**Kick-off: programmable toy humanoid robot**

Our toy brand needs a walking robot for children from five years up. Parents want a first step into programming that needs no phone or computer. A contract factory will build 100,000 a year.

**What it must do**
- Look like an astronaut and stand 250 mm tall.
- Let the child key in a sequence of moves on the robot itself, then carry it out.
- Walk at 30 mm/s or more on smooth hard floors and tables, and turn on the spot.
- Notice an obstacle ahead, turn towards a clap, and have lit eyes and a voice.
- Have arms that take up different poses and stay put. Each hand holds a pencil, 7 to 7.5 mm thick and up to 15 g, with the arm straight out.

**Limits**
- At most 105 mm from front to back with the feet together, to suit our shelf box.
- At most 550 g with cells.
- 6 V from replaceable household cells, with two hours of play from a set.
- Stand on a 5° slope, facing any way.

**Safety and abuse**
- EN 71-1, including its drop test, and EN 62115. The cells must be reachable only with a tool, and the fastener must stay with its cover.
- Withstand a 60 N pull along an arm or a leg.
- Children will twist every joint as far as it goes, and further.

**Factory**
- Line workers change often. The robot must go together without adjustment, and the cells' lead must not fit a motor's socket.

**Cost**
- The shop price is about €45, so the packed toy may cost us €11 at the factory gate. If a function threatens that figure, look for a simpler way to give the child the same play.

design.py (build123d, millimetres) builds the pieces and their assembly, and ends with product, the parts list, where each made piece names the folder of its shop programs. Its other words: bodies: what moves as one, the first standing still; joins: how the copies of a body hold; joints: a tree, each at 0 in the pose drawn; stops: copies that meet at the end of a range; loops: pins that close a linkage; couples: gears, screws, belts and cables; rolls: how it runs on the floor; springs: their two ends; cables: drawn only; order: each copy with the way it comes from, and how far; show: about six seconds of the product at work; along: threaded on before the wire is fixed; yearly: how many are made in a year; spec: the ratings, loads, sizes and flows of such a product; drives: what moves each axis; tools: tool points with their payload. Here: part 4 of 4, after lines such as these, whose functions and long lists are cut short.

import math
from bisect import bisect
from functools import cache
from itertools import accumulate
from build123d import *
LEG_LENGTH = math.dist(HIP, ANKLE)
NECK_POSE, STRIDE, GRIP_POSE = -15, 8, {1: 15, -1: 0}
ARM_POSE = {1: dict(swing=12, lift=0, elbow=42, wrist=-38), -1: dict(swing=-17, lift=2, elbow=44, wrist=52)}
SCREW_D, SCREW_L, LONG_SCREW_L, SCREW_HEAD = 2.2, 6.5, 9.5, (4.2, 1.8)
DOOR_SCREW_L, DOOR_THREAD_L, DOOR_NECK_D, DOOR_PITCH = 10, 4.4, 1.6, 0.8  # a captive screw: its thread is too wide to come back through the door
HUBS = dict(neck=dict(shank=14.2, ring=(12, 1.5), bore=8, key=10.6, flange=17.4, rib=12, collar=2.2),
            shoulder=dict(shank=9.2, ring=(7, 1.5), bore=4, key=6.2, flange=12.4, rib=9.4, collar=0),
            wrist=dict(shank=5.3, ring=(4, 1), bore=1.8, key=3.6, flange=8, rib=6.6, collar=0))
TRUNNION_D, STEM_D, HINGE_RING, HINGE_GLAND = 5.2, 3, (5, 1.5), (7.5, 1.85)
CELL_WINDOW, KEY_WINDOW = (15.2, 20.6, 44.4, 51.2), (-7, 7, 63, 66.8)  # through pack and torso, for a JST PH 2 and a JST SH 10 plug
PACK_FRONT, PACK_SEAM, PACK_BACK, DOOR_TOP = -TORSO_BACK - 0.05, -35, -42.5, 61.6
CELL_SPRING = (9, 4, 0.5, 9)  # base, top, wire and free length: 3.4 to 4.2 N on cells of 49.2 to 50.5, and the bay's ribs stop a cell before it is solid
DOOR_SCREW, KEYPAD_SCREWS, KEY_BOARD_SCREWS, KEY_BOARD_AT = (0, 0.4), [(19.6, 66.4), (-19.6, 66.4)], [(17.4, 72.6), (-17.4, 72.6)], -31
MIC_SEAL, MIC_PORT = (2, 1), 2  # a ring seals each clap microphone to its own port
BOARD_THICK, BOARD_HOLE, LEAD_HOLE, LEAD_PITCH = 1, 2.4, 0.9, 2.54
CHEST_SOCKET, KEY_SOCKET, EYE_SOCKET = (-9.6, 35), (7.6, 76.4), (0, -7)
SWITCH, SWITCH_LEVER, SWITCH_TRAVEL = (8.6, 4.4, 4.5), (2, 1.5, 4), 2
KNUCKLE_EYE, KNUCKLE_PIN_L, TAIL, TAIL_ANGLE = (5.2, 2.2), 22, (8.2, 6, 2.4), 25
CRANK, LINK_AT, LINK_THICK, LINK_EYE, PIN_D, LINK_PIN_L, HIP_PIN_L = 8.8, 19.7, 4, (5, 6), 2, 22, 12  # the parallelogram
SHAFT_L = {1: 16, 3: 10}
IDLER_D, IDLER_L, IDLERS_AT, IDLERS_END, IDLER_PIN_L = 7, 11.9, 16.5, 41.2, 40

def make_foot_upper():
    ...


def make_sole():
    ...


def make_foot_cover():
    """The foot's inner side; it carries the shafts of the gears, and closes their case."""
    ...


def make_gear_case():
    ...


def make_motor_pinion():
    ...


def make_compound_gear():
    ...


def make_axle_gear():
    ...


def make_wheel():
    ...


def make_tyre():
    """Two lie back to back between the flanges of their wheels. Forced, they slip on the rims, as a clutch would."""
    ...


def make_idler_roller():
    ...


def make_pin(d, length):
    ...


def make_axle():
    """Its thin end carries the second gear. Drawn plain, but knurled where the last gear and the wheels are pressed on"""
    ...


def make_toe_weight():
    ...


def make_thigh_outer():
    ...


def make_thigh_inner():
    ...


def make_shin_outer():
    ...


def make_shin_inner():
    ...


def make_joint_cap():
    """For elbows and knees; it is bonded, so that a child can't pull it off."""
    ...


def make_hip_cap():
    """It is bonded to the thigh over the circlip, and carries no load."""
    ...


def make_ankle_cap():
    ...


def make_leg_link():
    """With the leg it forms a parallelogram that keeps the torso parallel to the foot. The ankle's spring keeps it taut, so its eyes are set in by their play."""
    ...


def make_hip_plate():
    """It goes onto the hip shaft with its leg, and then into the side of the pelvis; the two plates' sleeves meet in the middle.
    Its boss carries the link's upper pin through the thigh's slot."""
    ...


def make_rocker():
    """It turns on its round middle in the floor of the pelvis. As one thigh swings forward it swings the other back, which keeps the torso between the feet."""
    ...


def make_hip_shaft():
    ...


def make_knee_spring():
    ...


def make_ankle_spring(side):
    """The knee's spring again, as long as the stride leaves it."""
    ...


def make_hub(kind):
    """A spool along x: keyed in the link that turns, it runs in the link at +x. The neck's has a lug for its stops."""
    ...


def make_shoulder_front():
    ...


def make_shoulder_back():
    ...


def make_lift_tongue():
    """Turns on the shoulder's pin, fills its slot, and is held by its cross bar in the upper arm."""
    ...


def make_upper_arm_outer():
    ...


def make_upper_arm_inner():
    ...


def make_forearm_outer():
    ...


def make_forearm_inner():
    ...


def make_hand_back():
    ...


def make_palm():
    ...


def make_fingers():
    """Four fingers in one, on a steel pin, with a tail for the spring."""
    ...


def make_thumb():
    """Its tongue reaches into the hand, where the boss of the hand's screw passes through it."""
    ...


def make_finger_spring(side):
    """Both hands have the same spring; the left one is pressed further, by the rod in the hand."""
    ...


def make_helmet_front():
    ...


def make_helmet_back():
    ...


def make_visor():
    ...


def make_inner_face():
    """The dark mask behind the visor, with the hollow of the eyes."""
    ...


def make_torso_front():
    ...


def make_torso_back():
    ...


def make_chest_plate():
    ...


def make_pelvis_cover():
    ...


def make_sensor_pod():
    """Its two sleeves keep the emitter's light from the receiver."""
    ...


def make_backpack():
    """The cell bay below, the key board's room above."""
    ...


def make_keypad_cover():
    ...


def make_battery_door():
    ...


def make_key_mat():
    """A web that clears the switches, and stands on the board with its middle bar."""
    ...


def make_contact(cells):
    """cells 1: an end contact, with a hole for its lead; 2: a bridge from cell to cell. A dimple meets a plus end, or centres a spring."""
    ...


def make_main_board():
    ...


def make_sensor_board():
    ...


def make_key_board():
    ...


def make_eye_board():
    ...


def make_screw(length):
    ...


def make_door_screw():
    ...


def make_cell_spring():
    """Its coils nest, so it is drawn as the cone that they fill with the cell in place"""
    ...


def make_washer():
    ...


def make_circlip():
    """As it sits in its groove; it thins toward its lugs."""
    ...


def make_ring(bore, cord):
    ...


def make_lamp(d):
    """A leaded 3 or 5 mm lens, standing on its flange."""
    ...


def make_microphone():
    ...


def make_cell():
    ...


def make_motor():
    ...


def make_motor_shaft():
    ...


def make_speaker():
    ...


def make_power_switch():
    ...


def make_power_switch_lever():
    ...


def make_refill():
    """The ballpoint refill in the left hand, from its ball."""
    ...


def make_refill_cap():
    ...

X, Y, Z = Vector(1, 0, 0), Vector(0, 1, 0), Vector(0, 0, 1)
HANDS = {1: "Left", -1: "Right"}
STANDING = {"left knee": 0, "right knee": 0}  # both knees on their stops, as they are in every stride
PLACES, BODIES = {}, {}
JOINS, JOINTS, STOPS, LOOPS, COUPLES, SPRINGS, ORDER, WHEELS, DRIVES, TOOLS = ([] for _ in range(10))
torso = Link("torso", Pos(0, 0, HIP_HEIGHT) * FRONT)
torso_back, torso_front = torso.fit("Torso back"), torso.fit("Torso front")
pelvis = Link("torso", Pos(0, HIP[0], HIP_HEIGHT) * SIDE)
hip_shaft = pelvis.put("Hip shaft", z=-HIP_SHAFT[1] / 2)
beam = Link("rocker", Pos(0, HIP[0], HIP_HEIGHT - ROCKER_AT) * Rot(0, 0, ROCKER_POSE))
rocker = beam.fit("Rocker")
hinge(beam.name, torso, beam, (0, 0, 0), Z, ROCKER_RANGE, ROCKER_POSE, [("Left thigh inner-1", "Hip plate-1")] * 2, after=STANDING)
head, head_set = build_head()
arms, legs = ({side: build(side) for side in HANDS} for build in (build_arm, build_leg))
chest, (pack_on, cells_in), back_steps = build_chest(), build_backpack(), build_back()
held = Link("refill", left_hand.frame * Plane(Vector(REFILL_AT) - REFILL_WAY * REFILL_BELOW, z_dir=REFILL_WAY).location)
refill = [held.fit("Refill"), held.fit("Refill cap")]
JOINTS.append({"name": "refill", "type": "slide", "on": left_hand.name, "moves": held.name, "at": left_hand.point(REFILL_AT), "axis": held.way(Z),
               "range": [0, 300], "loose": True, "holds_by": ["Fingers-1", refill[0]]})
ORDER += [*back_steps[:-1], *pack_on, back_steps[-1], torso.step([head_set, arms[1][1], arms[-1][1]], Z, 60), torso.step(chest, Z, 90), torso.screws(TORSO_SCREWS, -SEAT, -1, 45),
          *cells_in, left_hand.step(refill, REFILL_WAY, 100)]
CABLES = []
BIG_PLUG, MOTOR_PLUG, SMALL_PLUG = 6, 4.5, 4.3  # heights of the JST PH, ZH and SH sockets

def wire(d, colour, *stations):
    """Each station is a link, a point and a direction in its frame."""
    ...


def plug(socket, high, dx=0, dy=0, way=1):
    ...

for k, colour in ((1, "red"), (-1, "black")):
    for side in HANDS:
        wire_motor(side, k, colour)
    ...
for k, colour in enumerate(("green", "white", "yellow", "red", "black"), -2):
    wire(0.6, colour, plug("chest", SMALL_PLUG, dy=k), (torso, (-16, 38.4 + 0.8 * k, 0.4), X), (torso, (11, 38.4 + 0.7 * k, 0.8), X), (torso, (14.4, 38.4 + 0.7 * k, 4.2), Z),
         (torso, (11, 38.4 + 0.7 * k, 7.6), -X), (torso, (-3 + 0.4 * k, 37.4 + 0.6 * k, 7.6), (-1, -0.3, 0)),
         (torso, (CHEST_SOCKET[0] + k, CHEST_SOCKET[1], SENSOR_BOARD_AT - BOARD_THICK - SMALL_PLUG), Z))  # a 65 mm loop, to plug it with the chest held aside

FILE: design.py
for k, colour in enumerate(["grey"] * 8 + ["red", "black"]):
    pin, y = k - 4.5, sum(KEY_WINDOW[2:]) / 2
    wire(0.6, colour, plug("keys", SMALL_PLUG, pin), (torso, (4.8 + pin, 50.8, -0.4), (-0.4, 1, 0)), (torso, (2.4 + pin, 54.6, -6), (-0.3, 0.25, -1)), (torso, (0.4 + pin, 59.6, -13.2), (-0.1, 1, -0.3)),
         (torso, (pin, y, PACK_FRONT), -Z), (torso, (3.6 + pin, 67.6, -26.2), (0.7, 0.6, -0.6)), (torso, (KEY_SOCKET[0] + pin, KEY_SOCKET[1] - 2.5, KEY_BOARD_AT + BOARD_THICK + 1.5), Y))

# ---------------------------------------------------------------- product


def made(material, finish, *names, **more):
    return {name: {"folder": name.lower().replace(" ", "_"), "material": material, "finish": finish, **more} for name in names}


def pairs(*names):
    return [f"{hand} {name}" for name in names for hand in HANDS.values()]


def unit(bought, material, finish, grams, **more):
    return {"bought": bought, "material": material, "finish": finish, "grams": grams, **more}


def ring_size(bore, cord):
    return {"bought": f"ORING {bore}x{cord}"}


def pace(k):
    """The k-th shuffle: the rear foot rolls past the other."""
    swap = 2 * STRIDE * (k % 2)
    return {"move": {"roll": k * 2 * LEG_LENGTH * math.sin(math.radians(STRIDE)), "left hip": -swap, "right hip": swap, **STANDING}, "seconds": 0.6}


MOTOR, SLIDE_SWITCH = "small brushed DC motor 130, 6 V, 12500 rpm", "slide switch SPDT, 8.6 x 4.4, 2 mm travel, lever 4"
PIECES = {
    **made("ABS", "white plastic", "Helmet front", "Helmet back", "Torso front", "Torso back", "Pelvis cover", "Backpack", "Keypad cover", "Battery door",
           "Joint cap", "Hip cap", "Ankle cap", "Wheel",
           *pairs("shoulder front", "shoulder back", "upper arm outer", "upper arm inner", "forearm outer", "forearm inner", "hand back", "palm",
                  "thigh outer", "thigh inner", "shin outer", "shin inner", "foot upper", "foot cover", "gear case")),
    **made("ABS", "black plastic", "Inner face", "Chest plate", "Sensor pod", "Fingers", *pairs("thumb", "sole")),
    **made("PC", "smoked clear", "Visor"),
    **made("acetal (POM)", "white plastic", "Neck hub", "Shoulder hub", "Wrist hub", "Lift tongue", "Leg link", "Hip plate", "Rocker", "Motor pinion", "Compound gear", "Axle gear", "Idler roller"),

    **made("TPE", "black rubber", "Tyre"),
    **made("silicone", "grey rubber", "Key mat"),
    **made("cold-heading steel C10C", "nickel", "Axle", "Hip shaft"),
    **made("mild steel S235", "zinc steel", "Toe weight"),
    **made("stainless steel 304", "stainless steel", "Knee spring", *pairs("finger spring", "ankle spring")),
    **made("steel DC01", "nickel", "End contact", "Bridge contact"),
    **made("FR4", "green", "Main board", "Sensor board", "Key board", "Eye board"),
    "Screw": {"bought": f"TAPPING {SCREW_D}x{SCREW_L}"},
    "Long screw": {"bought": f"TAPPING {SCREW_D}x{LONG_SCREW_L}"},
    "Hip washer": {"bought": "ISO7089 M5"},
    "Circlip": unit("shaft circlip DIN 471 5 x 0.6, groove 4.8 x 0.7", "spring steel", "blackened spring steel", 0.09, flexible=True),
    "Door screw": unit(f"captive thread-forming screw {SCREW_D} x {DOOR_SCREW_L}, pan head, thread {DOOR_THREAD_L}", "steel", "zinc steel", 0.33,
                       threads=[{"male": True, "d": SCREW_D, "pitch": -DOOR_PITCH, "from": [0, 0, DOOR_THREAD_L - DOOR_SCREW_L], "to": [0, 0, -DOOR_SCREW_L]}]),
    "Cell spring": unit("conical battery spring for AA, {} to {}, wire {}, free length {}, 0.6 N/mm".format(*CELL_SPRING), "spring steel", "nickel", 0.15, flexible=True),
    "Microphone seal": ring_size(*MIC_SEAL),
    **{name: {"bought": f"ISO2338 {PIN_D}x{length}"} for name, length in (("Pin", SHAFT_L[1]), ("Short pin", SHAFT_L[3]), ("Idler pin", IDLER_PIN_L), ("Link pin", LINK_PIN_L), ("Hip pin", HIP_PIN_L), ("Knuckle pin", KNUCKLE_PIN_L))},
    # Friction rings run dry and hold about 0.1 N m in swing, lift and elbow, and 0.03 in the wrist.
    # They are NBR of 90 Shore A, in the neck of 70, which their sizes don't say
    **{f"{kind.title()} friction ring": ring_size(*hub["ring"]) for kind, hub in HUBS.items()},
    "Hinge friction ring": ring_size(*HINGE_RING),
    "AA cell": {"bought": "CELL AA", "grams": 23},  # alkaline
    "Eye LED": {"bought": "LED 5", "finish": "yellow"},
    "Infrared emitter": unit("infrared LED 3 mm, 940 nm", "epoxy", "dark grey plastic", 0.1),
    "Infrared receiver": unit("phototransistor 3 mm, 940 nm, daylight filter", "epoxy", "black plastic", 0.1),
    "Microphone": unit("electret microphone, 6 mm, leaded", "aluminium", "aluminium", 0.26),
    "Speaker": unit("film loudspeaker 28 mm, 8 ohm, 0.5 W", "zinc steel", "zinc steel", 5.4),
    "Motor": unit(MOTOR, "steel", "zinc steel", 16.6),
    "Motor shaft": unit(MOTOR, "steel", "steel", 0.27),
    "Power switch": unit(SLIDE_SWITCH, "zinc steel", "zinc steel", 0.37),
    "Power switch lever": unit(SLIDE_SWITCH, "pom", "black plastic", 0.04),
    "Refill": unit("ballpoint refill", "stainless steel", "chrome", 8, prop=True),
    "Refill cap": unit("ballpoint refill", "ABS", "black plastic", 0.5, prop=True),
}

product = {
    "name": "Programmable toy humanoid robot",
    "yearly": 100000,
    "pieces": PIECES,
    "bodies": BODIES,
    "joins": JOINS,
    "joints": JOINTS,
    "stops": STOPS,
    "loops": LOOPS,
    "couples": COUPLES,
    "springs": SPRINGS,
    "rolls": {"along": [0, -1, 0], "wheels": WHEELS},
    "drives": DRIVES,
    "tools": TOOLS,
    "cables": CABLES,
    "order": ORDER,
    "show": [{"move": {"power": SWITCH_TRAVEL}, "seconds": 0.2}, {"light": True, "seconds": 0.3},
             *(pace(k) for k in (1, 2, 3, 4)),
             {"move": {"neck": 45, "right swing": 95, "right lift": 25, "right elbow": 30, "right wrist": -70, "right grip": 40}, "seconds": 1.2},
             {"move": {"neck": -15, "right grip": 0, "right elbow": -25, "left swing": 50, "left lift": 20, "left elbow": 30, "left wrist": 45}, "seconds": 1.1},
             {"move": {"neck": 0, **{f"{hand.lower()} {joint}": 0 for hand in HANDS.values() for joint in ARM_POSE[1]}}, "seconds": 1.1}],
    "spec": {"grams": 455, "volts": 6},  # the mass is an estimate, with cells
}

if __name__ == "__main__":
    assembly = Compound(children=[
        *[place * make_torso_back() for place in PLACES["Torso back"]],  # Torso back
        *[place * make_torso_front() for place in PLACES["Torso front"]],  # Torso front
        *[place * make_chest_plate() for place in PLACES["Chest plate"]],  # Chest plate
        *[place * make_pelvis_cover() for place in PLACES["Pelvis cover"]],  # Pelvis cover
        *[place * make_sensor_pod() for place in PLACES["Sensor pod"]],  # Sensor pod
        *[place * make_backpack() for place in PLACES["Backpack"]],  # Backpack
        *[place * make_keypad_cover() for place in PLACES["Keypad cover"]],  # Keypad cover
        *[place * make_battery_door() for place in PLACES["Battery door"]],  # Battery door
        *[place * make_key_mat() for place in PLACES["Key mat"]],  # Key mat
        *[place * make_helmet_front() for place in PLACES["Helmet front"]],  # Helmet front
        *[place * make_helmet_back() for place in PLACES["Helmet back"]],  # Helmet back
        *[place * make_visor() for place in PLACES["Visor"]],  # Visor
        *[place * make_inner_face() for place in PLACES["Inner face"]],  # Inner face
        *[place * make_shoulder_front(1) for place in PLACES["Left shoulder front"]],  # Left shoulder front
        *[place * make_shoulder_front(-1) for place in PLACES["Right shoulder front"]],  # Right shoulder front
        *[place * make_shoulder_back(1) for place in PLACES["Left shoulder back"]],  # Left shoulder back
        *[place * make_shoulder_back(-1) for place in PLACES["Right shoulder back"]],  # Right shoulder back
        *[place * make_upper_arm_outer(1) for place in PLACES["Left upper arm outer"]],  # Left upper arm outer
        *[place * make_upper_arm_outer(-1) for place in PLACES["Right upper arm outer"]],  # Right upper arm outer
        *[place * make_upper_arm_inner(1) for place in PLACES["Left upper arm inner"]],  # Left upper arm inner
        *[place * make_upper_arm_inner(-1) for place in PLACES["Right upper arm inner"]],  # Right upper arm inner
        *[place * make_forearm_outer(1) for place in PLACES["Left forearm outer"]],  # Left forearm outer
        *[place * make_forearm_outer(-1) for place in PLACES["Right forearm outer"]],  # Right forearm outer
        *[place * make_forearm_inner(1) for place in PLACES["Left forearm inner"]],  # Left forearm inner
        *[place * make_forearm_inner(-1) for place in PLACES["Right forearm inner"]],  # Right forearm inner
        *[place * make_hand_back(1) for place in PLACES["Left hand back"]],  # Left hand back
        *[place * make_hand_back(-1) for place in PLACES["Right hand back"]],  # Right hand back
        *[place * make_palm(1) for place in PLACES["Left palm"]],  # Left palm
        *[place * make_palm(-1) for place in PLACES["Right palm"]],  # Right palm
        *[place * make_thumb(1) for place in PLACES["Left thumb"]],  # Left thumb
        *[place * make_thumb(-1) for place in PLACES["Right thumb"]],  # Right thumb
        *[place * make_thigh_outer(1) for place in PLACES["Left thigh outer"]],  # Left thigh outer
        *[place * make_thigh_outer(-1) for place in PLACES["Right thigh outer"]],  # Right thigh outer
        *[place * make_thigh_inner(1) for place in PLACES["Left thigh inner"]],  # Left thigh inner
        *[place * make_thigh_inner(-1) for place in PLACES["Right thigh inner"]],  # Right thigh inner
        *[place * make_shin_outer(1) for place in PLACES["Left shin outer"]],  # Left shin outer
        *[place * make_shin_outer(-1) for place in PLACES["Right shin outer"]],  # Right shin outer
        *[place * make_shin_inner(1) for place in PLACES["Left shin inner"]],  # Left shin inner
        *[place * make_shin_inner(-1) for place in PLACES["Right shin inner"]],  # Right shin inner
        *[place * make_foot_upper(1) for place in PLACES["Left foot upper"]],  # Left foot upper
        *[place * make_foot_upper(-1) for place in PLACES["Right foot upper"]],  # Right foot upper
        *[place * make_sole(1) for place in PLACES["Left sole"]],  # Left sole
        *[place * make_sole(-1) for place in PLACES["Right sole"]],  # Right sole
        *[place * make_foot_cover(1) for place in PLACES["Left foot cover"]],  # Left foot cover
        *[place * make_foot_cover(-1) for place in PLACES["Right foot cover"]],  # Right foot cover
        *[place * make_gear_case(1) for place in PLACES["Left gear case"]],  # Left gear case
        *[place * make_gear_case(-1) for place in PLACES["Right gear case"]],  # Right gear case
        *[place * make_hub("neck") for place in PLACES["Neck hub"]],  # Neck hub
        *[place * make_hub("shoulder") for place in PLACES["Shoulder hub"]],  # Shoulder hub
        *[place * make_hub("wrist") for place in PLACES["Wrist hub"]],  # Wrist hub
        *[place * make_lift_tongue() for place in PLACES["Lift tongue"]],  # Lift tongue
        *[place * make_fingers() for place in PLACES["Fingers"]],  # Fingers
        *[place * make_joint_cap() for place in PLACES["Joint cap"]],  # Joint cap
        *[place * make_hip_cap() for place in PLACES["Hip cap"]],  # Hip cap
        *[place * make_ankle_cap() for place in PLACES["Ankle cap"]],  # Ankle cap
        *[place * make_leg_link() for place in PLACES["Leg link"]],  # Leg link
        *[place * make_hip_plate() for place in PLACES["Hip plate"]],  # Hip plate
        *[place * make_rocker() for place in PLACES["Rocker"]],  # Rocker
        *[place * make_hip_shaft() for place in PLACES["Hip shaft"]],  # Hip shaft
        *[place * make_motor_pinion() for place in PLACES["Motor pinion"]],  # Motor pinion
        *[place * make_compound_gear() for place in PLACES["Compound gear"]],  # Compound gear
        *[place * make_axle_gear() for place in PLACES["Axle gear"]],  # Axle gear
        *[place * make_axle() for place in PLACES["Axle"]],  # Axle
        *[place * make_wheel() for place in PLACES["Wheel"]],  # Wheel
        *[place * make_tyre() for place in PLACES["Tyre"]],  # Tyre
        *[place * make_idler_roller() for place in PLACES["Idler roller"]],  # Idler roller
        *[place * make_toe_weight() for place in PLACES["Toe weight"]],  # Toe weight
        *[place * make_main_board() for place in PLACES["Main board"]],  # Main board
        *[place * make_sensor_board() for place in PLACES["Sensor board"]],  # Sensor board
        *[place * make_key_board() for place in PLACES["Key board"]],  # Key board
        *[place * make_eye_board() for place in PLACES["Eye board"]],  # Eye board
        *[place * make_finger_spring(1) for place in PLACES["Left finger spring"]],  # Left finger spring
        *[place * make_finger_spring(-1) for place in PLACES["Right finger spring"]],  # Right finger spring
        *[place * make_knee_spring() for place in PLACES["Knee spring"]],  # Knee spring
        *[place * make_ankle_spring(1) for place in PLACES["Left ankle spring"]],  # Left ankle spring
        *[place * make_ankle_spring(-1) for place in PLACES["Right ankle spring"]],  # Right ankle spring
        *[place * make_contact(1) for place in PLACES["End contact"]],  # End contact
        *[place * make_contact(2) for place in PLACES["Bridge contact"]],  # Bridge contact
        *[place * make_ring(*HUBS["neck"]["ring"]) for place in PLACES["Neck friction ring"]],  # Neck friction ring
        *[place * make_ring(*HUBS["shoulder"]["ring"]) for place in PLACES["Shoulder friction ring"]],  # Shoulder friction ring
        *[place * make_ring(*HUBS["wrist"]["ring"]) for place in PLACES["Wrist friction ring"]],  # Wrist friction ring
        *[place * make_ring(*HINGE_RING) for place in PLACES["Hinge friction ring"]],  # Hinge friction ring
        *[place * make_washer() for place in PLACES["Hip washer"]],  # Hip washer
        *[place * make_circlip() for place in PLACES["Circlip"]],  # Circlip
        *[place * make_pin(PIN_D, SHAFT_L[1]) for place in PLACES["Pin"]],  # Pin
        *[place * make_pin(PIN_D, SHAFT_L[3]) for place in PLACES["Short pin"]],  # Short pin
        *[place * make_pin(PIN_D, IDLER_PIN_L) for place in PLACES["Idler pin"]],  # Idler pin
        *[place * make_pin(PIN_D, LINK_PIN_L) for place in PLACES["Link pin"]],  # Link pin
        *[place * make_pin(PIN_D, HIP_PIN_L) for place in PLACES["Hip pin"]],  # Hip pin
        *[place * make_pin(PIN_D, KNUCKLE_PIN_L) for place in PLACES["Knuckle pin"]],  # Knuckle pin
        *[place * make_screw(SCREW_L) for place in PLACES["Screw"]],  # Screw
        *[place * make_screw(LONG_SCREW_L) for place in PLACES["Long screw"]],  # Long screw
        *[place * make_door_screw() for place in PLACES["Door screw"]],  # Door screw
        *[place * make_ring(*MIC_SEAL) for place in PLACES["Microphone seal"]],  # Microphone seal
        *[place * make_cell_spring() for place in PLACES["Cell spring"]],  # Cell spring
        *[place * make_cell() for place in PLACES["AA cell"]],  # AA cell
        *[place * make_lamp(5) for place in PLACES["Eye LED"]],  # Eye LED
        *[place * make_lamp(3) for place in PLACES["Infrared emitter"]],  # Infrared emitter
        *[place * make_lamp(3) for place in PLACES["Infrared receiver"]],  # Infrared receiver
        *[place * make_microphone() for place in PLACES["Microphone"]],  # Microphone
        *[place * make_speaker() for place in PLACES["Speaker"]],  # Speaker
        *[place * make_motor() for place in PLACES["Motor"]],  # Motor
        *[place * make_motor_shaft() for place in PLACES["Motor shaft"]],  # Motor shaft
        *[place * make_power_switch() for place in PLACES["Power switch"]],  # Power switch
        *[place * make_power_switch_lever() for place in PLACES["Power switch lever"]],  # Power switch lever
        *[place * make_refill() for place in PLACES["Refill"]],  # Refill
        *[place * make_refill_cap() for place in PLACES["Refill cap"]],  # Refill cap
    ])
